**Kick-off memo: surface-mounted plastic distribution board, 18 modules**

Electricians refitting flats, offices and small shops need a white board for finished walls that can't be chased out. It is sold empty. The installer adds breakers and wires; the user opens a door to reach the handles and must not reach live parts.

**Must fit**
- Devices for a 35 x 7.5 mm top hat rail (IEC 60715): 18 mm a module, bodies up to 90 mm high, noses 45 mm high. From the rail's lips, shoulders stand 44 mm out and noses 70 mm. A full row weighs 25 N.
- Trunking up to 80 x 40 mm from above or below, or cables through the wall behind.
- Four 4 mm wall screws, with holes up to 2 mm off in height. The installer should need no spirit level.

**Targets**
- At most 410 mm wide, 220 mm high and 105 mm deep; 1.1 kg empty, for one-handed mounting.
- 230/400 V, 125 A. Neutral and earth each take a 50 mm² supply core and at least 15 circuit cores up to 16 mm². A supply core withstands a 190 N pull.
- Between neutral and earth: 5.5 mm clearance, 6.3 mm creepage.
- Glow wire: 650 °C, or 960 °C for plastic holding current-carrying parts.
- IP41 with the door shut, -25 to +50 °C. With 25 W of device heat, the inside warms by 30 K at most.
- Door hinged left or right from one stock item, opened by a 5 to 15 N pull, to at least 150°. A shove on the open door must not break it.
- Unused device positions stay closed against a 50 N finger.

**Business**
- 50,000 a year, at a factory cost of €11.
- We are a plastics moulder for the electrical trade. The budget allows one tool per moulded piece and no handed versions. Assembly is by hand, with nothing to cure or weld.

## Design

## What the devices and cables fix

Eighteen modules take 324 mm of rail. In depth, the rail's lips stand 19 mm off the wall and the noses reach 70 mm further, to 89 mm. A 50 mm² core is about 9 mm thick bare and 12 mm with its insulation. I allow it a bend of three diameters, 36 mm to its middle, or 42 mm with half its own thickness. A bar's face lies 4 mm inside its carrier's edge, so 38 mm has to stay free beside the carrier.

The structural cases are 25 N of devices on the rail, 190 N on a supply core and 50 N on a closed device position.

## Where the row, the bars and the seam go

| Choice | Taken | Alternative | Why it loses |
|---|---|---|---|
| Devices | One row of 18 | Two rows of 9 | Two 90 mm bodies and 5 mm of walls leave 35 mm of the 220 for three wiring spaces; one 50 mm² bend needs 38 |
| Terminal bars | End to end above the row | Upright, one at each end of the row | Cores enter a bar's long side: 324 + 2 x (19 + 38) + 5 = 443 mm, over 410 |
| Seam | Shallow base, deep cover | Deep base, flat cover | Its walls would stand in front of the wire holes, 39 and 41.5 mm off the wall; the shallow base ends at 25.5 |
| Housing plastic | ABS V0 | PC V0 throughout | Dearer, and only the bars' support needs 960 °C |
| Hinge | Pins moulded on the door | Separate steel pins | More pieces and handling against the €11 |
| Door's end stop | The room's wall | A stop beside the pins | A 15 mm lever against a 361 mm door multiplies a shove 24 times |

The board comes out at 369 x 218 x 95 mm. At 197 mm high, only 29.5 mm would stay free between the devices and the bar carrier, 8.5 mm short of the 38 mm. The housing is therefore 197 + 2 x 10.5 = 218 mm high, still under 220, which leaves 40 mm and costs about 0.03 kg.

## Bars that take a 50 mm² core

The supply core sets the bar's height: 2 mm of metal under a 10 mm hole, then 6 mm of M8 thread, make 18 mm. The bar is 11 mm wide and 140 mm long. Its main way is in the middle, where the current divides. To its left and right are 17 ways of 5.5 mm in all, at a 7 mm pitch.

Beyond the main way, the narrowest section is at a circuit way: 11 x 18 - 5.5 x 11 - 4 x 5.75 = 114.5 mm². Even with all 125 A from one side that is 1.1 A/mm².

Each bar lies in a bed in a polycarbonate carrier. One screw beside the main way holds it down, in place of an eighteenth circuit way. A 190 N pull, 7 mm above the bar's underside, tips the bar about its edge: 190 x 7 / 5.5 = 242 N on that screw, which runs 12 mm into its boss. The pull also bends the carrier's ABS posts. Shared by the two nearest, it acts 21 mm above their gussets: 95 x 21 / 53.5 = 37 MPa, close to the 40 MPa or so that ABS bears. The gussets, now 16 mm high, have to be made taller.

The bars' ends are 20 mm apart. A 7.4 mm carrier screw head stands between them, so 12.6 mm of insulation remains. The base has posts for the carrier along both long sides.

## Closing the positions that aren't used

The cover's panel has a 325 x 46 mm window. Strips half a module wide close all 18 modules, as a finger would reach live parts through any position left open. Each is 8 mm wide, has a rib 4.5 mm high and hangs on 1.2 mm webs.

On 0.9 mm webs I estimate that a strip breaks at 95 N in its middle, but at half that, 48 N, at its end, which is under 50 N. The webs fail in bending, so their strength grows with the square of their thickness: 95 x (1.2 / 0.9)² = 169 N in the middle and 84 N at the end. That makes a strip harder to break out by hand; it goes most easily with a push at its end.

## A door for either hand

The cover's screws (326 x 122 mm), rebate and window are symmetric about the centre. Turning the cover and door by 180° changes the hand, with one tool for each.

Two 4.2 mm pins on sprung ears snap into the cover's bands. The cover's side rim is lower at the hinge, so the door folds back 191°, until its free end lies on the room's wall.

At the free end a sprung tongue drops its eye over a toothed nose. Bending the tongue 1.5 mm takes 3 x 2,200 x 5.3 x 1.5 / 24³ = 3.8 N, with the second moment taken at an effective thickness of 1.35 mm. The 45° ramps, at a friction of 0.3 to 0.4, turn this into a pull of 7 to 9 N.

## Drips, a 1 mm wire and heat

A gasket would add a piece, so overlaps do the sealing. The cover laps the base's lip by 4.5 mm. The door's flanges fall outward from a ridge, where the gap to each band is 0.34 mm with the door centred. Rubber caps shut the slots of the wall screws.

Closed walls aren't enough for the heat. From the air inside to the room, a plastic housing passes about 3.5 W/m²K: 0.17 m² x 3.5 W/m²K x 30 K = 18 W, short of 25 W. The cover needs vents, hooded against drips and narrower than 1 mm, which aren't in the model yet.

## Cutting in cables and hanging it straight

Each long wall of the base has two break-out grids of 5 mm pitch, 80 mm wide and in line with the main ways. Panels 1.15 mm thick carry the entries on in the cover, to 46 mm off the wall. Four knock-outs of 70 x 34 mm lie behind the wiring spaces.

The wall slots are 10 x 6 mm, which lets a 4 mm screw move 3 mm up or down. A level vial is built in.

## How each piece is made

| Piece | Material | Process | What it asks of the shape |
|---|---|---|---|
| Base | ABS V0 | Injection moulding | 1° draft, cored posts, slides for the grids |
| Cover | ABS V0 | Injection moulding | Even 2 mm wall, lifters for the hinge sockets, a slit under each catch tooth |
| Door | ABS V0 | Injection moulding | Parting at the flanges' ridges; slides for the ears and the eye |
| Bar carrier | PC V0 | Injection moulding | No undercuts; wide pilot holes, as polycarbonate cracks |
| Screw cap, 4 | TPE | Injection moulding | No undercuts, a lead-in at the mouth |
| Rail | Aluminium | Slotted, then roll-formed | Slots clear of the bends, 0.8 mm inside radius |
| Terminal bar, 2 | Aluminium, tinned | Sawn, drilled, tapped | Drawn stock, holes square to its faces |
| Circuit label | PET film | Die cutting | Round corners |

At 50,000 a year, moulds pay for themselves and put hinge, catch, grids and screw bosses into pieces that are needed anyway.

**Bought:** two M8 x 16 set screws, 34 M4 x 12 terminal screws with 6 mm heads, seven 3.9 x 13 and two 3.9 x 30 tapping screws, two blunt 4.2 x 9.5 rail screws, and the vial.

## Order of assembly

1. Snap the vial into the base, press on the four caps and screw down the rail.
2. Screw the bars into the carrier, run in the terminal screws and screw the carrier to its posts.
3. Fit the cover and its four screws, then stick on the label.
4. Push the door on from the front; ramps on the pins bend the ears in.

## Check against the brief

| Target | Verdict |
|---|---|
| Device room | Met: 325 x 46 mm window; 45 mm from lips to panel, 73 mm to the door |
| 25 N of devices | To be tested: centred about 42 mm in front of the rail's back, they tip it about an edge 11.7 mm below its screws; 25 x 42 / 11.7 = 90 N, shared by two screws |
| Trunking, rear cables | Rear cables to be tried with a real 50 mm² core: 40 mm is free beside the carrier for the 38 mm that it needs, and its outer side, 42 mm from the bar, falls inside the knock-out; met for the rest by four knock-outs. Trunking met: the cover's thin panels start 81 mm wide at the seam, which leaves 80.3 mm at 40 mm off the wall. From 80 mm they would narrow to 79.3 mm there, and a sliver of the 2 mm wall beside them would have to be cut too. On the bars' side, circuit cables pass through the 22 mm behind the carrier |
| Wall holes, levelling | Met: 3 mm up or down; vial |
| Size | Met: 369 x 218 x 95 mm |
| 1.1 kg | Not yet shown: 1.00 kg is an estimate. With brass bars and a steel rail it would be 1.31 kg. Bars of tinned aluminium, at 0.35 x 2.7 / 8.5 = 0.11 kg, and an aluminium rail, at 0.11 x 2.7 / 7.85 = 0.04 kg, save 0.31 kg. V0 grades can be a tenth denser than plain ABS, which would add 0.07 kg and leave only 0.03 kg to spare, so the mouldings have to be weighed; the bars' threads and their contact with copper have to be tested |
| 50 mm² and 15 circuits | Met: one main way and 17 circuits on each bar |
| 125 A | To be tested for temperature; 1.1 A/mm² |
| 190 N pull | To be tested once the carrier's posts have taller gussets; 242 N on the bar screw, 37 MPa in the posts as drawn |
| Clearance, creepage | Met: 12.6 mm with the bars centred |
| Glow wire | To be tested, 650 and 960 °C |
| IP41 | To be tested once the vents are in |
| -25 to +50 °C, 25 W | Missed by estimate: 25 W warm the inside by 25 / (0.17 x 3.5) = 42 K, over 30 K. Vents have to be added and sized, then the whole range tested |
| Either hand, 150° | Met: cover turns round, though a label already stuck on then sits above the window; 191° |
| 5 to 15 N pull | To be tested; 7 to 9 N estimated |
| Shove on the open door | To be tested against the wall |
| 50 N finger | To be tested by a push at a strip's end, where 84 N is estimated on 1.2 mm webs, and by breaking strips out by hand. All 18 positions have strips |
| Tools, hand assembly | Met: one tool per moulding; screws, snaps, push-on caps and a self-adhesive label |
| €11 | Not costed yet, which has to be done before the tools are ordered; served by ABS housing, moulded hinge and catch, no gasket and one cover for both hands |

The trade-offs I accept:
- Aluminium bars have softer threads than brass ones. That is the price of bringing the two from 0.35 kg down to 0.11 kg.
- IP41 depends on a shut door, closely cut entries and the room's wall, which covers two 1.4 mm wide windows behind the vial's hooks. The slits between strips and under the catch are 1 mm wide, the same as the test wire, so they rely on the door.
- At an end module, a 50 mm² core has to bend round the cover's screw well.
- In a corner where the door opens only 90°, the two hinge-side cover screws need a slim screwdriver held at a slight lean.
Still open: with 50 °C outside and a 42 K rise, the air inside reaches 92 °C, near the softening point of ABS. Even with vents that hold the rise to 30 K it reaches 80 °C, which is warm for ABS. The heat test has to cover this.

design.py (build123d, millimetres) builds the pieces and their assembly, and ends with product, the parts list, where each made piece names the folder of its shop programs. Its other words: bodies: what moves as one, the first standing still; joins: how the copies of a body hold; joints: a tree, each at 0 in the pose drawn; holds_by: the pair that keeps a setting, or hand, or load; stops: copies that meet at the end of a range; followers: pushed along until they touch; order: each copy with the way it comes from, and how far; show: about six seconds of the product at work; stands: false if it is held, hung or bolted down; mounted: what a wall, door or bench holds; limbs: a latch, tab or flap that bends as part of its piece; carries: the load of its use; yearly: how many are made in a year; spec: the ratings, loads, sizes and flows of such a product; tools: tool points with their payload.

FILE: design.py
import math

from build123d import *


# Pieces are drawn lying on their back: x along the rail, y up, z out of the wall.
WIDTH, HEIGHT, DEPTH = 369, 218, 95
SEAM_Z, SEAM_GAP = 21, 0.5
BAND_Z, BAND_FACE_R, BAND_R, EDGE_R = 87, 50, 13, 1.5
RIM_Z, RECESS_H = 72.5, 138  # the side rim that the door's free end shuts on, and the room between the bands
DOOR_W, DOOR_H = 364.4, 137.6  # over the end walls, and over the flanges' ridges
FACE_W, DOOR_R, DOOR_EDGE_R = 367.8, 300, 0.5
DRAFT, RIB_DRAFT = 1, 0.5
SLOPE = math.tan(math.radians(DRAFT))
WALL, RIB, SLIT, INSIDE_R = 2, 1.2, 1, 0.6
WEB, KNOCKOUT_WEB = 1.2, 0.5  # left where a piece breaks out
ENTRY_PITCH, ENTRY_W, ENTRY_Z = 160, 80, 46  # cable entries, in line with the bars' main ways

# Base
BASE_WALL, LIP_H, LIP_INSET, LIP_PLAY, LIP_LEAD = 2.5, 5, 1.35, 0.2, (0.6, 1)
POST_D, POST_Z, POST_CORE_D, GUSSET_L, GUSSET_H = 8, 30, 4.5, 24, 16
SCREW_D, SCREW_L, PILOT_D, PILOT_L, CLEAR_D = 3.9, 13, 3.1, 12, 4.3
FIXING_PITCH, FIXING_SLOT, COLLAR_D, COLLAR_H = (260, 120), (10, 6), 21, 6
CAP_T, CAP_SKIRT, CAP_GRIP, CAP_LEAD = 1.2, 3, 0.6, 0.6
KNOCKOUT_Y, KNOCKOUT, GROOVE_W = 62.5, (70, 34), 1.2
GRID_PITCH, GRID_ROWS, GRID_LINE, GRID_DEEP, GRID_Z = 5, 5, 1, 1.7, 10.5
VIAL_D, VIAL_L, VIAL_Y, VIAL_Z, VIAL_PLAY = 8, 23, -58, 11, 0.2
SADDLE_PITCH, SADDLE_Z, STOP_Z = 16, 10, 12
HOOK_W, HOOK_Z, HOOK_BARB, HOOK_LEAD, HOOK_WINDOW = 6, 15.5, 0.6, 1.5, (7, 1.4)
SHOULDER_Z = SEAM_Z - SEAM_GAP
LIP_Z, REBATE_T = SHOULDER_Z + LIP_H, LIP_INSET - LIP_PLAY

# Top hat rail IEC 60715 TH 35-7.5, and the window for modular devices to DIN 43880
RAIL_W, RAIL_H, RAIL_T, RAIL_TROUGH, RAIL_R, RAIL_L = 35, 7.5, 1, 27, 0.8, 326
RAIL_SLOT, RAIL_PITCH, RAIL_SLOTS = (15, 5.3), 25, 13
SEAT_Z, SEAT_L, GUIDE_H, GUIDE_W, GUIDE_PLAY = 11.5, 24, 2, 2.5, 0.2
RAIL_SCREW_D, RAIL_SCREW_L, RAIL_PILOT_D, RAIL_PILOT_L = 4.2, 9.5, 3.3, 9.7
MODULE, MODULES, WINDOW_H, DEVICE_ROOM = 18, 18, 46, 45
RAIL_SCREW_PITCH = (RAIL_SLOTS - 1) * RAIL_PITCH
WINDOW_W = MODULES * MODULE + SLIT
PANEL_Z = SEAT_Z + RAIL_H + DEVICE_ROOM + WALL

# Cover
TRAY_W, BEZEL_W, BEZEL_H, STRIP_RIB_L, STRIP_RIB_H = 363, 1.5, 2.5, 42, 4.5
WELL_PITCH, WELL_D = (326, 122), 9
LABEL_L, LABEL_W, LABEL_T, LABEL_R, LABEL_Y, LABEL_PLAY = 320, 14, 0.25, 1.5, 36, 0.5

# Hinge and catch
PIN_X, PIN_Z, PIN_D, PIN_L, PIN_RAMP, PIN_PLAY = 177.6, 82.3, 4.2, 2.6, (2.2, 2.6), 0.25
HINGE_RIM_Z, HEEL_GAP = 67.6, 0.6  # the rim is lower at the hinge, so that the door folds back to the wall
FLANGE_T, FLANGE_FALL, FLANGE_LEAD, END_T = 2.2, 2, (0.4, 1.5), 1.2
EAR_L, EAR_T, EAR_Z, EAR_GAP, EAR_ROOT = 36, 3.4, 84.5, 1.2, 8
PAD_H, PAD_L, PIP_L, PIP_H = 0.3, 6.4, 3, 0.6
TONGUE_X, TONGUE_W, TONGUE_T, TONGUE_Z, TONGUE_LEAD, EYE_W = -177, 26, 1, 66.5, 0.4, 15
NOSE_T, NOSE_Z, NOSE_L, NOSE_LAND, NOSE_LEAD, CATCH, PRELOAD = 1.5, 67.7, 2.3, 0.3, 3, 1.5, 0.25
TEETH, TOOTH_PITCH = 4, 3
HEEL_Z = HINGE_RIM_Z + HEEL_GAP
RIDGE_Z = RIM_Z + FLANGE_LEAD[1]
END_X = DOOR_W / 2 - END_T
NOSE_X = TONGUE_X - TONGUE_T / 2 + CATCH
EYE_Z = NOSE_Z + NOSE_L - CATCH + PRELOAD  # drawn into the ramp, so that it pulls the door shut

# Terminal bars and their carrier
BAR_L, BAR_W, BAR_H, BAR_SCREW_L = 140, 11, 18, 30
FIRST_WAY_X, WAY_PITCH, WAYS_A_SIDE = 10, 7, 9
MAIN_HOLE, MAIN_Z, MAIN_LEAD, MAIN_M, MAIN_SCREW_L, MAIN_TIP = 10, 7, 0.4, 8, 16, 6.8
WAY_HOLE, WAY_Z, WAY_M, WAY_SCREW_L, WAY_HEAD, WAY_TIP = 5.5, 9.5, 4, 12, (6, 3), 3
THREAD_PITCH = {4: 0.7, 8: 1.25}  # ISO coarse
CARRIER_L, CARRIER_W, CARRIER_Y, CARRIER_SCREW_PITCH = 330, 19, 94.5, 158
SKIRT_H, SKIRT_T, BED_PLAY, CHEEK, KERB, MAIN_GAP = 6, 1.5, 0.25, 1, 1, 14
BAR_PILOT_D, BAR_PILOT_L = 3.4, 13  # wider than in ABS, as polycarbonate cracks under hoop stress
BAR_SCREW_X = FIRST_WAY_X  # the fixing screw takes the place of one way, beside the main one
WAY_XS = sorted({side * (FIRST_WAY_X + i * WAY_PITCH) for side in (-1, 1) for i in range(WAYS_A_SIDE)} - {BAR_SCREW_X})
BAR_XS = [-ENTRY_PITCH / 2, ENTRY_PITCH / 2]
BAR_Z = POST_Z + WALL

WELLS = GridLocations(*WELL_PITCH, 2, 2).locations
POSTS = WELLS + GridLocations(CARRIER_SCREW_PITCH, 2 * CARRIER_Y, 3, 2).locations
FIXINGS = GridLocations(*FIXING_PITCH, 2, 2).locations
TOOTH_PLACES = GridLocations(0, TOOTH_PITCH, 1, TEETH).locations
UP = (Align.CENTER, Align.CENTER, Align.MIN)
DOWN = (Align.CENTER, Align.CENTER, Align.MAX)


def level(z):
    return Plane.XY.offset(z)


def post():
    """A screw post from the floor up"""
    with BuildPart() as body:
        with BuildSketch(level(POST_Z)):
            Circle(POST_D / 2)
        extrude(amount=WALL - POST_Z, taper=-RIB_DRAFT)
        for turn in (0, 90):
            with BuildSketch(level(WALL + GUSSET_H)):
                Rectangle(GUSSET_L, RIB, rotation=turn)
            extrude(amount=-GUSSET_H, taper=-RIB_DRAFT)
    return body.part


def collar():
    """Round a wall screw: drafted but for the cap's seat"""
    outside, inside, seat = COLLAR_D / 2, COLLAR_D / 2 - RIB, CAP_SKIRT - CAP_LEAD
    with BuildPart() as body:
        with BuildSketch(Plane.XZ):
            Polygon((inside, 0), (inside - COLLAR_H * SLOPE, -COLLAR_H), (outside + COLLAR_H * SLOPE, -COLLAR_H), (outside, -seat), (outside, 0), align=None)
        revolve(axis=Axis.Z)
    return body.part


def cradle():
    """Two hooks, two saddles and two end stops for the level vial"""
    inside, barb = VIAL_D / 2 + VIAL_PLAY, VIAL_D / 2 - HOOK_BARB
    with BuildPart() as body:
        with BuildSketch(Plane.YZ):
            with BuildLine():
                Polyline((inside, WALL), (inside + RIB + VIAL_PLAY, WALL), (inside + RIB, HOOK_Z), (inside, HOOK_Z),
                         (barb, HOOK_Z - HOOK_LEAD), (barb, VIAL_Z), (inside - VIAL_PLAY / 2, VIAL_Z), close=True)
            make_face()
            mirror(about=Plane.YZ)
        extrude(amount=HOOK_W, both=True)
        with BuildSketch(level(WALL)):
            Rectangle(HOOK_W, 2 * VIAL_D)
        extrude(amount=HOOK_Z, taper=RIB_DRAFT, mode=Mode.INTERSECT)
        for top, pitch, width in ((SADDLE_Z, SADDLE_PITCH, VIAL_D + 2 * WALL), (STOP_Z, VIAL_L + 2 * VIAL_PLAY + RIB, VIAL_D)):
            with BuildSketch(level(top)):
                with GridLocations(pitch, 0, 2, 1):
                    Rectangle(RIB, width)
            extrude(amount=WALL - top, taper=-RIB_DRAFT)
        with Locations((0, 0, VIAL_Z)):
            Cylinder(VIAL_D / 2, VIAL_L, rotation=(0, 90, 0), mode=Mode.SUBTRACT)
    return body.part


def grid_grooves():
    """Two break-out grids on each long wall; their grooves run out at the back, and so drain the seam"""
    face = HEIGHT / 2 - (SHOULDER_Z - GRID_Z) * SLOPE
    with BuildPart() as grooves:
        with BuildSketch(*(Plane((0, side * face, GRID_Z), x_dir=(1, 0, 0), z_dir=(0, side, -SLOPE)) for side in (-1, 1))):
            with GridLocations(ENTRY_PITCH, 0, 2, 1):
                Rectangle(ENTRY_W + GRID_LINE, GRID_ROWS * GRID_PITCH + GRID_LINE)
                with GridLocations(GRID_PITCH, GRID_PITCH, ENTRY_W // GRID_PITCH, GRID_ROWS):
                    Rectangle(GRID_PITCH - GRID_LINE, GRID_PITCH - GRID_LINE, mode=Mode.SUBTRACT)
        extrude(amount=GRID_DEEP, both=True)
        split(bisect_by=level(SHOULDER_Z), keep=Keep.BOTTOM)
    return grooves.part


def make_base():
    with BuildPart() as base:
        # Tray, and the lip that leads the cover on
        with BuildSketch(level(SHOULDER_Z)):
            RectangleRounded(WIDTH, HEIGHT, EDGE_R)
        extrude(amount=-SHOULDER_Z, taper=DRAFT)
        with BuildSketch(level(SHOULDER_Z)):
            RectangleRounded(WIDTH - 2 * LIP_INSET, HEIGHT - 2 * LIP_INSET, EDGE_R)
        extrude(amount=LIP_H, taper=DRAFT)
        lip_top = base.faces().sort_by(Axis.Z)[-1]
        chamfer(lip_top.edges(), *LIP_LEAD, reference=lip_top)
        with BuildSketch(level(LIP_Z)):
            RectangleRounded(WIDTH - 2 * BASE_WALL, HEIGHT - 2 * BASE_WALL, EDGE_R)
        extrude(amount=WALL - LIP_Z, taper=DRAFT, mode=Mode.SUBTRACT)
        fillet(base.edges().group_by(Axis.Z)[1], INSIDE_R)

        # Posts for the cover, and for the bar carrier along either long side, cored from behind
        with Locations(POSTS):
            add(post())
        with BuildSketch(level(POST_Z)):
            with Locations(POSTS):
                Circle(PILOT_D / 2)
        extrude(amount=-PILOT_L, taper=RIB_DRAFT, mode=Mode.SUBTRACT)
        with BuildSketch():
            with Locations(POSTS):
                Circle(POST_CORE_D / 2)
        extrude(amount=POST_Z - PILOT_L - WALL, taper=RIB_DRAFT, mode=Mode.SUBTRACT)

        # Three rail seats with guides, the outer two with blind bosses
        with BuildSketch(level(SEAT_Z + GUIDE_H)):
            with GridLocations(RAIL_SCREW_PITCH / 2, 0, 3, 1):
                Rectangle(RIB, RAIL_TROUGH + 2 * GUIDE_W)
        extrude(amount=WALL - SEAT_Z - GUIDE_H, taper=-RIB_DRAFT)
        with Locations((0, 0, SEAT_Z)):
            Box(RAIL_L, RAIL_TROUGH + 2 * GUIDE_PLAY, GUIDE_H, align=UP, mode=Mode.SUBTRACT)
        with BuildSketch(level(SEAT_Z)):
            with GridLocations(RAIL_SCREW_PITCH / 2, 0, 3, 1):
                Rectangle(SEAT_L, RIB)
        extrude(amount=WALL - SEAT_Z, taper=-RIB_DRAFT)
        with BuildSketch(level(SEAT_Z)):
            with GridLocations(RAIL_SCREW_PITCH, 0, 2, 1):
                Circle(RAIL_SCREW_D)
        extrude(amount=WALL - SEAT_Z, taper=-RIB_DRAFT)
        with BuildSketch(level(SEAT_Z)):
            with GridLocations(RAIL_SCREW_PITCH, 0, 2, 1):
                Circle(RAIL_PILOT_D / 2)
        extrude(amount=-RAIL_PILOT_L, taper=RIB_DRAFT, mode=Mode.SUBTRACT)

        # Slots for 4 mm wall screws with 12 mm washers, each inside a collar for its cap
        with Locations((0, 0, WALL + COLLAR_H)), Locations(FIXINGS):
            add(collar())
        with BuildSketch():
            with Locations(FIXINGS):
                SlotOverall(*FIXING_SLOT, rotation=90)
        extrude(amount=WALL, mode=Mode.SUBTRACT)

        # Rear knock-outs in the wireways, clear of the devices; two small bridges feed the melt to each
        with BuildSketch(level(WALL)):
            with GridLocations(ENTRY_PITCH, 2 * KNOCKOUT_Y, 2, 2):
                SlotOverall(*KNOCKOUT)
                SlotOverall(*(size - 2 * GROOVE_W for size in KNOCKOUT), mode=Mode.SUBTRACT)
                Rectangle(WALL, HEIGHT, mode=Mode.SUBTRACT)
        extrude(amount=KNOCKOUT_WEB - WALL, mode=Mode.SUBTRACT)

        # Level cradle, with a window under each hook
        with Locations((0, VIAL_Y)):
            add(cradle())
            with GridLocations(0, VIAL_D + 2 * VIAL_PLAY - HOOK_WINDOW[1], 1, 2):
                Box(*HOOK_WINDOW, WALL, align=UP, mode=Mode.SUBTRACT)

        # Grid for trunking entries on the top and bottom walls, whose squares break out with pliers
        add(grid_grooves(), mode=Mode.SUBTRACT)
    return base.part


def make_screw_cap():
    """Stretched over a collar, it insulates the wall screw and shuts its slot; it seats at z = 0"""
    with BuildPart() as cap:
        with BuildSketch(level(-CAP_SKIRT)):
            Circle(COLLAR_D / 2 + CAP_T)
        extrude(amount=CAP_SKIRT + CAP_T, taper=DRAFT)
        Cylinder((COLLAR_D - CAP_GRIP) / 2, CAP_SKIRT, align=DOWN, mode=Mode.SUBTRACT)
        chamfer(cap.faces().sort_by(Axis.Z)[0].inner_wires()[0].edges(), CAP_LEAD)
        fillet(cap.edges().group_by(Axis.Z)[-1], CAP_T)
    return cap.part


def hood(inset=0):
    """The cover's body with its rounded bands, before the door's recess is taken out."""
    with BuildPart() as body:
        with BuildSketch(level(SEAM_Z)):
            Rectangle(WIDTH - 2 * inset, HEIGHT - 2 * inset)
        extrude(amount=DEPTH - SEAM_Z, taper=DRAFT)
        with BuildSketch(Plane.YZ):
            with Locations((0, BAND_Z - BAND_FACE_R)):
                SlotCenterToCenter(RECESS_H, 2 * (BAND_FACE_R - inset))
        extrude(amount=WIDTH, both=True, mode=Mode.INTERSECT)
        fillet(body.edges().filter_by(Axis.X).group_by(Axis.Z)[1], BAND_R - inset)
        fillet([e for e in body.edges() if abs(e.center().X) > WIDTH / 4 and e.center().Z > SEAM_Z + WALL], max(EDGE_R - inset, INSIDE_R))
    return body.part


def recess(width, height, wall=0):
    """The room between the bands, from the panel outward."""
    with BuildPart() as body:
        with BuildSketch(level(PANEL_Z - wall)):
            Rectangle(width, height + 2 * wall)
        extrude(amount=DEPTH - PANEL_Z + wall, taper=-DRAFT)
        fillet(body.edges().group_by(Axis.Z)[0].filter_by(Axis.X), INSIDE_R + wall)
    return body.part


def cover_room(wall=WALL):
    """The hollow behind the cover; under each tooth of the catch is a 1 mm slit for the mould's core"""
    with BuildPart() as room:
        add(hood(wall))
        add(recess(WIDTH, RECESS_H, wall), mode=Mode.SUBTRACT)
        with BuildSketch(level(POST_Z + WALL - wall)):
            with Locations(WELLS):
                Circle(WELL_D / 2 + wall)
        extrude(amount=PANEL_Z - POST_Z - WALL, taper=-DRAFT, mode=Mode.SUBTRACT)
        with BuildSketch(level(PANEL_Z - WALL)):
            with Locations((NOSE_X, 0)), Locations(TOOTH_PLACES):
                Rectangle(NOSE_L, SLIT, align=(Align.MAX, Align.CENTER))
        extrude(amount=NOSE_Z + NOSE_L - PANEL_Z + WALL)
    return room.part


def make_cover():
    with BuildPart() as cover:
        # Shell with two bands, side rims and a sunken panel
        add(hood())
        add(recess(TRAY_W, RECESS_H), mode=Mode.SUBTRACT)
        for side, rim_z in ((-1, RIM_Z), (1, HINGE_RIM_Z)):
            with Locations((side * WIDTH / 2, 0)):
                add(split(recess(WIDTH / 2, RECESS_H), level(rim_z), mode=Mode.PRIVATE), mode=Mode.SUBTRACT)
        add(cover_room(), mode=Mode.SUBTRACT)

        # Rebate for the base's lip
        with BuildSketch(level(SEAM_Z)):
            RectangleRounded(WIDTH - 2 * REBATE_T, HEIGHT - 2 * REBATE_T, INSIDE_R)
        extrude(amount=LIP_Z - SEAM_Z, taper=DRAFT, mode=Mode.SUBTRACT)

        # Thin panels, open to the rim, carry the base's entries on for trunking to 80 x 40 or 40 mm conduit
        with BuildSketch(level(SEAM_Z)):
            with GridLocations(ENTRY_PITCH, 0, 2, 1):
                Rectangle(ENTRY_W + GRID_LINE, HEIGHT - 2 * REBATE_T)  # over the grid's outer grooves, so that the draft leaves 80 mm
        extrude(amount=ENTRY_Z - SEAM_Z, taper=DRAFT, mode=Mode.SUBTRACT)

        with BuildSketch(level(POST_Z + WALL)):
            with Locations(WELLS):
                Circle(WELL_D / 2)
        extrude(amount=PANEL_Z - POST_Z, taper=-DRAFT, mode=Mode.SUBTRACT)
        with Locations((0, 0, POST_Z)), Locations(WELLS):
            Cylinder(CLEAR_D / 2, WALL, align=UP, mode=Mode.SUBTRACT)

        # Window for 45 mm noses: ribbed half-module strips shut every module until they are broken out
        with BuildSketch(level(PANEL_Z)):
            RectangleRounded(WINDOW_W + 2 * BEZEL_W, WINDOW_H + 2 * BEZEL_W, BEZEL_W)
            Rectangle(WINDOW_W, WINDOW_H, mode=Mode.SUBTRACT)
        extrude(amount=BEZEL_H)
        with BuildSketch(level(PANEL_Z)):
            with GridLocations(MODULE / 2, 0, 2 * MODULES + 1, 1):
                Rectangle(SLIT, WINDOW_H)
        extrude(amount=-WALL, mode=Mode.SUBTRACT)
        with BuildSketch(level(PANEL_Z)):
            with GridLocations(0, WINDOW_H - SLIT, 1, 2):
                Rectangle(WINDOW_W, SLIT)
        extrude(amount=WEB - WALL, mode=Mode.SUBTRACT)
        with BuildSketch(level(PANEL_Z)):
            with GridLocations(MODULE / 2, 0, 2 * MODULES, 1):
                Rectangle(RIB, STRIP_RIB_L)
        extrude(amount=STRIP_RIB_H, taper=DRAFT)

        # A label recess on each side of the window, as the cover goes on either way up
        with BuildSketch(level(PANEL_Z)):
            with GridLocations(0, 2 * LABEL_Y, 1, 2):
                RectangleRounded(LABEL_L + 2 * LABEL_PLAY, LABEL_W + 2 * LABEL_PLAY, LABEL_R + LABEL_PLAY)
        extrude(amount=-LABEL_T, mode=Mode.SUBTRACT)

        # Hinge sockets in the bands
        with Locations((PIN_X, 0, PIN_Z)):
            Cylinder((PIN_D + PIN_PLAY) / 2, RECESS_H + 4 * WALL, rotation=(90, 0, 0), mode=Mode.SUBTRACT)

        # Nose of the catch, a post with thin teeth: lead-in 37 degrees, holding ramp 45 degrees
        root, tip_z = NOSE_X - NOSE_L, NOSE_Z + NOSE_L
        top = tip_z + NOSE_LAND + NOSE_LEAD
        with BuildSketch(level(PANEL_Z)):
            with Locations((root - NOSE_T / 2, 0)):
                Rectangle(NOSE_T, TEETH * TOOTH_PITCH)
        extrude(amount=top - PANEL_Z, taper=RIB_DRAFT)
        with BuildSketch(*(Plane.XZ.offset(place.position.Y) for place in TOOTH_PLACES)):
            Polygon((root - NOSE_T / 2, NOSE_Z), (root, NOSE_Z), (NOSE_X, tip_z), (NOSE_X, tip_z + NOSE_LAND), (root, top), (root - NOSE_T / 2, top), align=None)
        extrude(amount=SLIT / 2, both=True)
    return cover.part


def crown(inset=0):
    """The cylinder on which the door's face lies."""
    with BuildPart() as body:
        with Locations((0, 0, DEPTH - DOOR_R)):
            Cylinder(DOOR_R - inset, 2 * WIDTH, rotation=(0, 90, 0))
    return body.part


def door_room():
    """The hollow behind the door; the flanges thicken at the ears"""
    with BuildPart() as room:
        with BuildSketch(level(HEEL_Z)):
            Rectangle(2 * END_X, DOOR_H - 2 * FLANGE_T)
        extrude(amount=DEPTH - HEEL_Z, taper=RIB_DRAFT)
        add(crown(WALL), mode=Mode.INTERSECT)
        fillet(room.faces().sort_by(Axis.Z)[-1].edges(), INSIDE_R)
        with BuildSketch(level(HEEL_Z)):
            with Locations((END_X, 0)), GridLocations(0, DOOR_H, 1, 2):
                Rectangle(2 * (EAR_L + EAR_ROOT), 2 * EAR_T)
        extrude(amount=DEPTH - HEEL_Z, taper=-RIB_DRAFT, mode=Mode.SUBTRACT)
    return room.part


def door_prism(length):
    """The door seen from its end. The flanges fall from a ridge toward the face, so that drips run out; behind the ridge is a lead-in"""
    ridge, top = DOOR_H / 2, DEPTH + WALL
    rear, front = ridge - FLANGE_LEAD[0], ridge - (top - RIDGE_Z) * math.tan(math.radians(FLANGE_FALL))
    upper = [(rear - (RIM_Z - HEEL_Z) * SLOPE, HEEL_Z), (rear, RIM_Z), (ridge, RIDGE_Z), (front, top)]
    with BuildPart() as body:
        with BuildSketch(Plane.YZ):
            Polygon(*upper, *((-y, z) for y, z in reversed(upper)), align=None)
        extrude(amount=length / 2, both=True)
    return body.part


def grips():
    """The room for a fingertip behind the skin, which overhangs both crescents."""
    with BuildPart() as room:
        add(crown(WALL))
        with BuildSketch(level(HEEL_Z)):
            Rectangle(DOOR_W, HEIGHT)
        extrude(amount=DEPTH - HEEL_Z, taper=-RIB_DRAFT, mode=Mode.SUBTRACT)
    return room.part


def pivot():
    """The lower hinge pin, whose ramp bends the ear in as the door is pushed on, and the pad on the stiff end wall that carries the door's weight"""
    tip, rear = -DOOR_H / 2 - PIN_L, PIN_Z - PIN_D / 2
    with BuildPart() as body:
        with BuildSketch(Plane.XZ.offset(-tip)):
            with Locations((PIN_X, PIN_Z)):
                Circle(PIN_D / 2)
        extrude(amount=-PIN_L - SLIT)
        with BuildSketch(Plane.YZ):
            Polygon((tip, rear), (tip + PIN_RAMP[0], rear), (tip, rear + PIN_RAMP[1]), align=None)
        extrude(amount=WIDTH, mode=Mode.SUBTRACT)
        with Locations((DOOR_W / 2, -DOOR_H / 2 - PAD_H, PIN_Z)):
            Box(END_T, PAD_H + SLIT, PAD_L, align=(Align.MAX, Align.MIN, Align.CENTER))
        # A pip as high as the ridge keeps a 1 mm wire out of the ear's slit
        with Locations((END_X - EAR_GAP / 2, -DOOR_H / 2, EAR_Z + SLIT)):
            Box(PIP_L, SLIT, PIP_H, align=(Align.CENTER, Align.MIN, Align.MIN))
    return body.part


def make_door():
    with BuildPart() as door:
        # Convex skin with two flanges and two crescent ends
        add(door_prism(FACE_W))
        add(crown(), mode=Mode.INTERSECT)
        fillet(door.faces().sort_by(Axis.Z)[-1].edges(), DOOR_EDGE_R)
        add(grips(), mode=Mode.SUBTRACT)
        add(door_room(), mode=Mode.SUBTRACT)

        # Only the wall at the hinge end reaches back to the heel
        with Locations((END_X - EAR_GAP / 2, 0, RIM_Z)):
            Box(WIDTH, HEIGHT, RIM_Z, align=(Align.MAX, Align.CENTER, Align.MAX), mode=Mode.SUBTRACT)

        # Slits free two sprung ears, whose pins snap into the bands
        with BuildSketch(level(HEEL_Z)):
            with Locations((END_X, 0)):
                Rectangle(EAR_GAP, HEIGHT, align=(Align.MAX, Align.CENTER))
        extrude(amount=EAR_Z + SLIT - HEEL_Z, taper=RIB_DRAFT, mode=Mode.SUBTRACT)
        with Locations((END_X - EAR_GAP / 2, 0, EAR_Z)):
            Box(EAR_L, HEIGHT, SLIT, align=(Align.MAX, Align.CENTER, Align.MIN), mode=Mode.SUBTRACT)
        add(pivot())
        mirror(pivot(), Plane.XZ)

        # Sprung tongue, with an eye that drops over the cover's nose by twice the scatter of the two mouldings' lengths
        with BuildSketch(level(TONGUE_Z)):
            with Locations((TONGUE_X, 0)):
                Rectangle(TONGUE_T, TONGUE_W)
        extrude(amount=DEPTH - WALL / 2 - TONGUE_Z, taper=-RIB_DRAFT)
        chamfer(door.edges().group_by(Axis.Z)[0].sort_by(Axis.X)[0], TONGUE_LEAD)
        with Locations((TONGUE_X, 0, EYE_Z)):
            Box(2 * TONGUE_T, EYE_W, RIM_Z - EYE_Z, align=UP, mode=Mode.SUBTRACT)
    return door.part


def make_rail():
    """Top hat rail IEC 60715 TH 35-7.5"""
    web, under_lip = RAIL_TROUGH / 2, RAIL_H - RAIL_T
    with BuildPart() as rail:
        with BuildSketch(Plane.YZ) as section:
            Polygon((0, 0), (web, 0), (web, under_lip), (RAIL_W / 2, under_lip), (RAIL_W / 2, RAIL_H), (web - RAIL_T, RAIL_H), (web - RAIL_T, RAIL_T), (0, RAIL_T), align=None)
            for x, z, radius in ((web - RAIL_T, RAIL_T, RAIL_R), (web, under_lip, RAIL_R), (web, 0, RAIL_R + RAIL_T), (web - RAIL_T, RAIL_H, RAIL_R + RAIL_T)):
                fillet(section.vertices().sort_by_distance((x, z, 0))[0], radius)
            mirror(about=Plane.YZ)
        extrude(amount=RAIL_L / 2, both=True)
        with BuildSketch():
            with GridLocations(RAIL_PITCH, 0, RAIL_SLOTS, 1):
                SlotOverall(*RAIL_SLOT)
        extrude(amount=RAIL_T, mode=Mode.SUBTRACT)
    return rail.part


def make_bar_carrier():
    """Insulates the neutral bar from the earth bar; it rests on the posts at z = 0"""
    beds, bosses = [(x, 0) for x in BAR_XS], [(x + BAR_SCREW_X, 0) for x in BAR_XS]
    with BuildPart() as carrier:
        # Channel, screwed down at both ends of each bar
        with BuildSketch(level(-SKIRT_H)):
            RectangleRounded(CARRIER_L, CARRIER_W, WALL)
        extrude(amount=SKIRT_H + WALL, taper=DRAFT)
        with BuildSketch(level(-SKIRT_H)):
            RectangleRounded(CARRIER_L - 2 * SKIRT_T, CARRIER_W - 2 * SKIRT_T, EDGE_R)
        extrude(amount=SKIRT_H, taper=DRAFT, mode=Mode.SUBTRACT)
        fillet(carrier.edges().group_by(Axis.Z)[-2], INSIDE_R)
        with GridLocations(CARRIER_SCREW_PITCH, 0, 3, 1):
            Cylinder(CLEAR_D / 2, WALL, align=UP, mode=Mode.SUBTRACT)

        # A fenced bed for each bar, open toward the devices, and toward the entry at the main way
        with BuildSketch(level(WALL)):
            with Locations(beds):
                RectangleRounded(BAR_L + 2 * (WALL + BED_PLAY), BAR_W + 2 * (WALL + BED_PLAY), WALL)
        extrude(amount=BAR_H, taper=RIB_DRAFT)
        with BuildSketch(level(WALL)):
            with Locations(beds):
                Rectangle(BAR_L + 2 * BED_PLAY, BAR_W + 2 * BED_PLAY)
        extrude(amount=BAR_H, taper=-RIB_DRAFT, mode=Mode.SUBTRACT)
        with BuildSketch(level(WALL + KERB)):
            with Locations(beds):
                Rectangle(BAR_L - 2 * CHEEK, CARRIER_W, align=(Align.CENTER, Align.MAX))
                Rectangle(MAIN_GAP, 2 * CARRIER_W)
        extrude(amount=BAR_H, taper=-DRAFT, mode=Mode.SUBTRACT)

        # A blind boss under each bar takes its screw
        with BuildSketch(level(-BAR_PILOT_L)):
            with Locations(bosses):
                Circle(POST_D / 2)
        extrude(amount=BAR_PILOT_L, taper=-RIB_DRAFT)
        with BuildSketch(level(SKIRT_T - SKIRT_H)):
            with Locations(bosses):
                Rectangle(RIB, CARRIER_W - SKIRT_T)
        extrude(amount=SKIRT_H - SKIRT_T, taper=-RIB_DRAFT)
        with BuildSketch(level(WALL)):
            with Locations(bosses):
                Circle(BAR_PILOT_D / 2)
        extrude(amount=-BAR_PILOT_L, taper=RIB_DRAFT, mode=Mode.SUBTRACT)
    return carrier.part


def make_terminal_bar():
    """Neutral or earth bar: a main way for 50 mm2 in the middle, where the current divides, and 17 ways for 16 mm2"""
    with BuildPart() as bar:
        Box(BAR_L, BAR_W, BAR_H, align=UP)
        for xs, z, hole, thread in (([0], MAIN_Z, MAIN_HOLE, MAIN_M), (WAY_XS, WAY_Z, WAY_HOLE, WAY_M)):
            with Locations([(x, 0, z) for x in xs]):
                Cylinder(hole / 2, BAR_W, rotation=(90, 0, 0), mode=Mode.SUBTRACT)
                Cylinder(thread / 2, BAR_H, align=UP, mode=Mode.SUBTRACT)
        chamfer(bar.edges().filter_by(GeomType.CIRCLE).group_by(SortBy.RADIUS)[-1], MAIN_LEAD)
        with Locations((BAR_SCREW_X, 0)):
            Hole(CLEAR_D / 2)
    return bar.part


def make_circuit_label():
    """Write-on strip under the window"""
    with BuildPart() as label:
        with BuildSketch():
            RectangleRounded(LABEL_L, LABEL_W, LABEL_R)
        extrude(amount=LABEL_T)
    return label.part


def make_level_vial():
    """Bought"""
    with BuildPart() as vial:
        Cylinder(VIAL_D / 2, VIAL_L, rotation=(0, 90, 0))
        chamfer(vial.edges().filter_by(GeomType.CIRCLE), 0.5)
    return vial.part


def pan_screw(d, length, head_d, head_h, point_l, point_d):
    """A pan head screw with a cross recess"""
    rim, flat = (head_d / 2, 0.45 * head_h), (0.3 * head_d, head_h)
    with BuildPart() as screw:
        with BuildSketch(Plane.XZ):
            with BuildLine():
                Polyline(rim, (head_d / 2, 0), (d / 2, 0), (d / 2, point_l - length), (point_d / 2, -length), (0, -length), (0, head_h), flat)
                RadiusArc(flat, rim, 0.7 * head_h)
            make_face()
        revolve(axis=Axis.Z)
        for plane in (Plane.XZ, Plane.YZ):
            with BuildSketch(plane):
                Polygon((-0.5 * d, head_h), (-0.15 * d, 0.3 * head_h), (0.15 * d, 0.3 * head_h), (0.5 * d, head_h), align=None)
            extrude(amount=0.1 * d, both=True, mode=Mode.SUBTRACT)
    return screw.part


def make_tapping_screw(d, length):
    """Thread-forming screw for plastics"""
    return pan_screw(d, length, 1.9 * d, 0.83 * d, 0.8 * d, 0.2 * d)


def make_rail_screw():
    """ISO 7049 type F: the blunt end lets the whole depth of the blind boss bear thread"""
    return pan_screw(RAIL_SCREW_D, RAIL_SCREW_L, 8, 3.1, 0.7, 3)


def make_terminal_screw():
    """Neutral bar screw, whose small head allows the ways' close pitch"""
    return pan_screw(WAY_M, WAY_SCREW_L, *WAY_HEAD, (WAY_M - WAY_TIP) / 2, WAY_TIP)


def make_main_terminal_screw():
    """ISO 4026, which nearly fills the main way, so that no strand escapes beside it"""
    with BuildPart() as screw:
        Cylinder(MAIN_M / 2, MAIN_SCREW_L, align=DOWN)
        chamfer(screw.edges().sort_by(Axis.Z)[0], (MAIN_M - MAIN_TIP) / 2)
        with BuildSketch():
            RegularPolygon(MAIN_M / 4, 6, major_radius=False)
        extrude(amount=-0.78 * MAIN_M, mode=Mode.SUBTRACT)
    return screw.part


def on_wall(x=0, y=0, z=0):
    """A place in the pieces' frame, with the board hanging on the wall."""
    return Location((x, -z, y + HEIGHT / 2), (90, 0, 0))


def terminals(xs, hole_z, hole, tip, length):
    """The screws' places on both bars, run in until their tips meet the far side of the empty holes."""
    z = BAR_Z + hole_z - math.sqrt(hole ** 2 - tip ** 2) / 2 + length
    return [on_wall(bar_x + x, CARRIER_Y, z) for bar_x in BAR_XS for x in xs]


def opening_angle():
    """The door folds back until the crown at its free end lies against the wall."""
    length, crown_z = PIN_X + FACE_W / 2, DEPTH - PIN_Z
    return round(180 + math.degrees(math.asin(PIN_Z / math.hypot(length, crown_z)) - math.atan2(crown_z, length)), 1)


MAIN_PLACES = terminals([0], MAIN_Z, MAIN_HOLE, MAIN_TIP, MAIN_SCREW_L)
WAY_PLACES = terminals(WAY_XS, WAY_Z, WAY_HOLE, WAY_TIP, WAY_SCREW_L)

if __name__ == "__main__":
    bar, case_screw = make_terminal_bar(), make_tapping_screw(SCREW_D, SCREW_L)
    rail_screw, bar_screw = make_rail_screw(), make_tapping_screw(SCREW_D, BAR_SCREW_L)
    main_screw, way_screw, cap = make_main_terminal_screw(), make_terminal_screw(), make_screw_cap()
    assembly = Compound(children=[
        on_wall() * make_base(),  # Base-1
        on_wall() * make_cover(),  # Cover-1
        on_wall() * make_door(),  # Door-1
        on_wall(z=SEAT_Z) * make_rail(),  # Rail-1
        on_wall(0, CARRIER_Y, POST_Z) * make_bar_carrier(),  # Bar carrier-1
        *[on_wall(x, CARRIER_Y, BAR_Z) * bar for x in BAR_XS],  # Terminal bar
        *[place * main_screw for place in MAIN_PLACES],  # Main terminal screw
        *[place * way_screw for place in WAY_PLACES],  # Terminal screw
        *[on_wall(x + BAR_SCREW_X, CARRIER_Y, BAR_Z + BAR_H) * bar_screw for x in BAR_XS],  # Bar screw
        *[on_wall(i * CARRIER_SCREW_PITCH, CARRIER_Y, BAR_Z) * case_screw for i in (-1, 0, 1)],  # Carrier screw
        *[on_wall(side * RAIL_SCREW_PITCH / 2, 0, SEAT_Z + RAIL_T) * rail_screw for side in (-1, 1)],  # Rail screw
        *[on_wall(z=POST_Z + WALL) * place * case_screw for place in WELLS],  # Cover screw
        *[on_wall(z=WALL + COLLAR_H) * place * cap for place in FIXINGS],  # Screw cap
        on_wall(0, VIAL_Y, VIAL_Z) * make_level_vial(),  # Level vial-1
        on_wall(0, -LABEL_Y, PANEL_Z - LABEL_T) * make_circuit_label(),  # Circuit label-1
    ])


def copies(name, count):
    return [f"{name}-{i + 1}" for i in range(count)]


def from_front(names, travel):
    return {"put": names, "from": [0, -1, 0], "travel": travel}


def clamp_joints(names, places, d, length):
    """Each terminal screw backs out of its wire hole, and in the end out of the bar."""
    turns = (BAR_Z + BAR_H + length + places[0].position.Y) / THREAD_PITCH[d]
    return [{"name": name.lower(), "type": "screw", "on": "case", "moves": name.lower(), "at": list(place.position), "axis": [0, -1, 0],
             "pitch": THREAD_PITCH[d], "range": [0, round(360 * turns)], "comes_out": True} for name, place in zip(names, places)]


MAIN_SCREWS, WAY_SCREWS = copies("Main terminal screw", len(MAIN_PLACES)), copies("Terminal screw", len(WAY_PLACES))
OPEN, TONGUE_ROOT = opening_angle(), DEPTH - 2 * WALL
WHITE = "#eeeeea plastic"
product = {
    "name": "Surface-mount distribution board, 18 modules",
    "yearly": 50000,
    "pieces": {
        "Base": {"folder": "base", "material": "ABS V0", "finish": WHITE},
        "Cover": {"folder": "cover", "material": "ABS V0", "finish": WHITE},
        "Door": {"folder": "door", "material": "ABS V0", "finish": WHITE},
        "Rail": {"folder": "rail", "material": "aluminium 5754", "finish": "aluminium"},
        "Bar carrier": {"folder": "bar_carrier", "material": "PC V0", "finish": "light grey plastic"},
        "Terminal bar": {"folder": "terminal_bar", "material": "aluminium 6082", "finish": "tin"},
        "Screw cap": {"folder": "screw_cap", "material": "TPE", "finish": "light grey plastic"},
        "Circuit label": {"folder": "circuit_label", "material": "PET", "finish": "white plastic"},
        "Main terminal screw": {"bought": f"ISO4026 M{MAIN_M}x{MAIN_SCREW_L}", "finish": "zinc steel"},
        "Terminal screw": {"bought": f"neutral bar screw M{WAY_M} x {WAY_SCREW_L}, head {WAY_HEAD[0]}", "material": "cold-heading steel C10C", "finish": "zinc steel",
                           "threads": [{"male": True, "d": WAY_M, "pitch": THREAD_PITCH[WAY_M], "from": [0, 0, 0], "to": [0, 0, -WAY_SCREW_L]}]},
        "Bar screw": {"bought": f"TAPPING {SCREW_D}x{BAR_SCREW_L}"},
        "Carrier screw": {"bought": f"TAPPING {SCREW_D}x{SCREW_L}"},
        "Rail screw": {"bought": f"tapping screw ISO 7049-F ST{RAIL_SCREW_D} x {RAIL_SCREW_L}", "material": "cold-heading steel C10C", "finish": "zinc steel",
                       "threads": [{"male": True, "d": RAIL_SCREW_D, "pitch": -1.4, "from": [0, 0, 0], "to": [0, 0, -RAIL_SCREW_L]}]},
        "Cover screw": {"bought": f"TAPPING {SCREW_D}x{SCREW_L}"},
        # The vial is clear acrylic round a red liquid and its bubble
        "Level vial": {"bought": f"spirit level vial {VIAL_D} x {VIAL_L}", "material": "acrylic", "finish": "red plastic", "grams": 1.2},
    },
    "bodies": {"case": ["Base-1"], "door": ["Door-1"], **{name.lower(): [name] for name in MAIN_SCREWS + WAY_SCREWS}},
    "joins": [
        ["Level vial-1", "Base-1", "snap"],
        *[[cap, "Base-1", "press"] for cap in copies("Screw cap", 4)],
        ["Circuit label-1", "Cover-1", "glue"],  # by its own adhesive back
        ["Door-1", "Cover-1", "snap"],  # only the ramped pins snap into their sockets, where they then turn
    ],
    "joints": [
        # The catch holds the door only when shut; open, it swings freely on its upright pins
        {"name": "door", "type": "hinge", "on": "case", "moves": "door", "at": list(on_wall(PIN_X, 0, PIN_Z).position), "axis": [0, 0, 1],
         "range": [0, OPEN], "holds_by": ["catch", "Cover-1"]},
        # Terminals are worked with the cover unscrewed; taking it off, or turning it to change the door's hand, is no joint
        *clamp_joints(MAIN_SCREWS, MAIN_PLACES, MAIN_M, MAIN_SCREW_L),
        *clamp_joints(WAY_SCREWS, WAY_PLACES, WAY_M, WAY_SCREW_L),
    ],
    "limbs": [{"name": "catch", "of": "Door-1", "box": [[TONGUE_X - WALL, -TONGUE_W / 2 - SLIT, TONGUE_Z - WALL], [TONGUE_X + WALL, TONGUE_W / 2 + SLIT, TONGUE_ROOT]],
               "at": list(on_wall(TONGUE_X, 0, TONGUE_ROOT).position), "axis": [0, 0, -1], "range": [0, 6]}],
    "followers": [{"joint": "catch", "between": ["catch", "Cover-1"], "toward": -1}],
    "stops": [{"joint": "door", "at": 0, "between": ["Door-1", "Cover-1"]}],  # the open stop is the room's wall, which is no piece
    "order": [
        {"put": ["Base-1"]},
        from_front(["Level vial-1"], 25),
        from_front(copies("Screw cap", 4), 30),  # the installer fits them again over the wall screws
        from_front(["Rail-1"], 25),
        from_front(copies("Rail screw", 2), 40),
        {"group": "terminals", "steps": [
            {"put": ["Bar carrier-1"]},
            from_front(copies("Terminal bar", 2), 25),
            from_front(copies("Bar screw", 2), 40),
            from_front(MAIN_SCREWS + WAY_SCREWS, 35),
        ]},
        from_front(["@terminals"], 40),
        from_front(copies("Carrier screw", 3), 60),
        from_front(["Cover-1"], 100),
        from_front(copies("Cover screw", 4), 150),
        from_front(["Circuit label-1"], 130),
        from_front(["Door-1"], 190),
    ],
    "show": [{"move": {"door": 110}, "seconds": 2.5}, {"move": {"door": 110}, "seconds": 1}, {"move": {"door": 0}, "seconds": 2.5}],
    "carries": [{"on": ["Rail-1"], "newtons": 25}],  # the weight of a full row of the installer's devices
    "stands": False,
    "mounted": ["Base-1"],  # by four wall screws, washers and plugs, which come bagged and are left out
    "spec": {
        "size": [WIDTH, DEPTH, HEIGHT], "grams": 1000, "volts": 400, "amps": 125, "hz": 50, "ka": 6, "bil_kv": 4, "watts_lost": 1, "cooling": "AN", "ip": 41,
        "mates": [["Rail-1", "DIN rail"]],
        "loads": [{"on": "Terminal bar-2", "newtons": 190, "way": [0, 0, -1], "at": list(on_wall(BAR_XS[1], CARRIER_Y, BAR_Z + MAIN_Z).position)},  # a pull on the supply conductor
                  {"on": "Cover-1", "newtons": 50, "way": [0, 1, 0], "at": list(on_wall(1.25 * MODULE, 0, PANEL_Z + STRIP_RIB_H).position)}],  # a finger on a strip
        "swap": {"pull": [0, -1, 0], "grip": "Cover-1", "release": "cover screws", "live": False, "tools": True},
    },
}
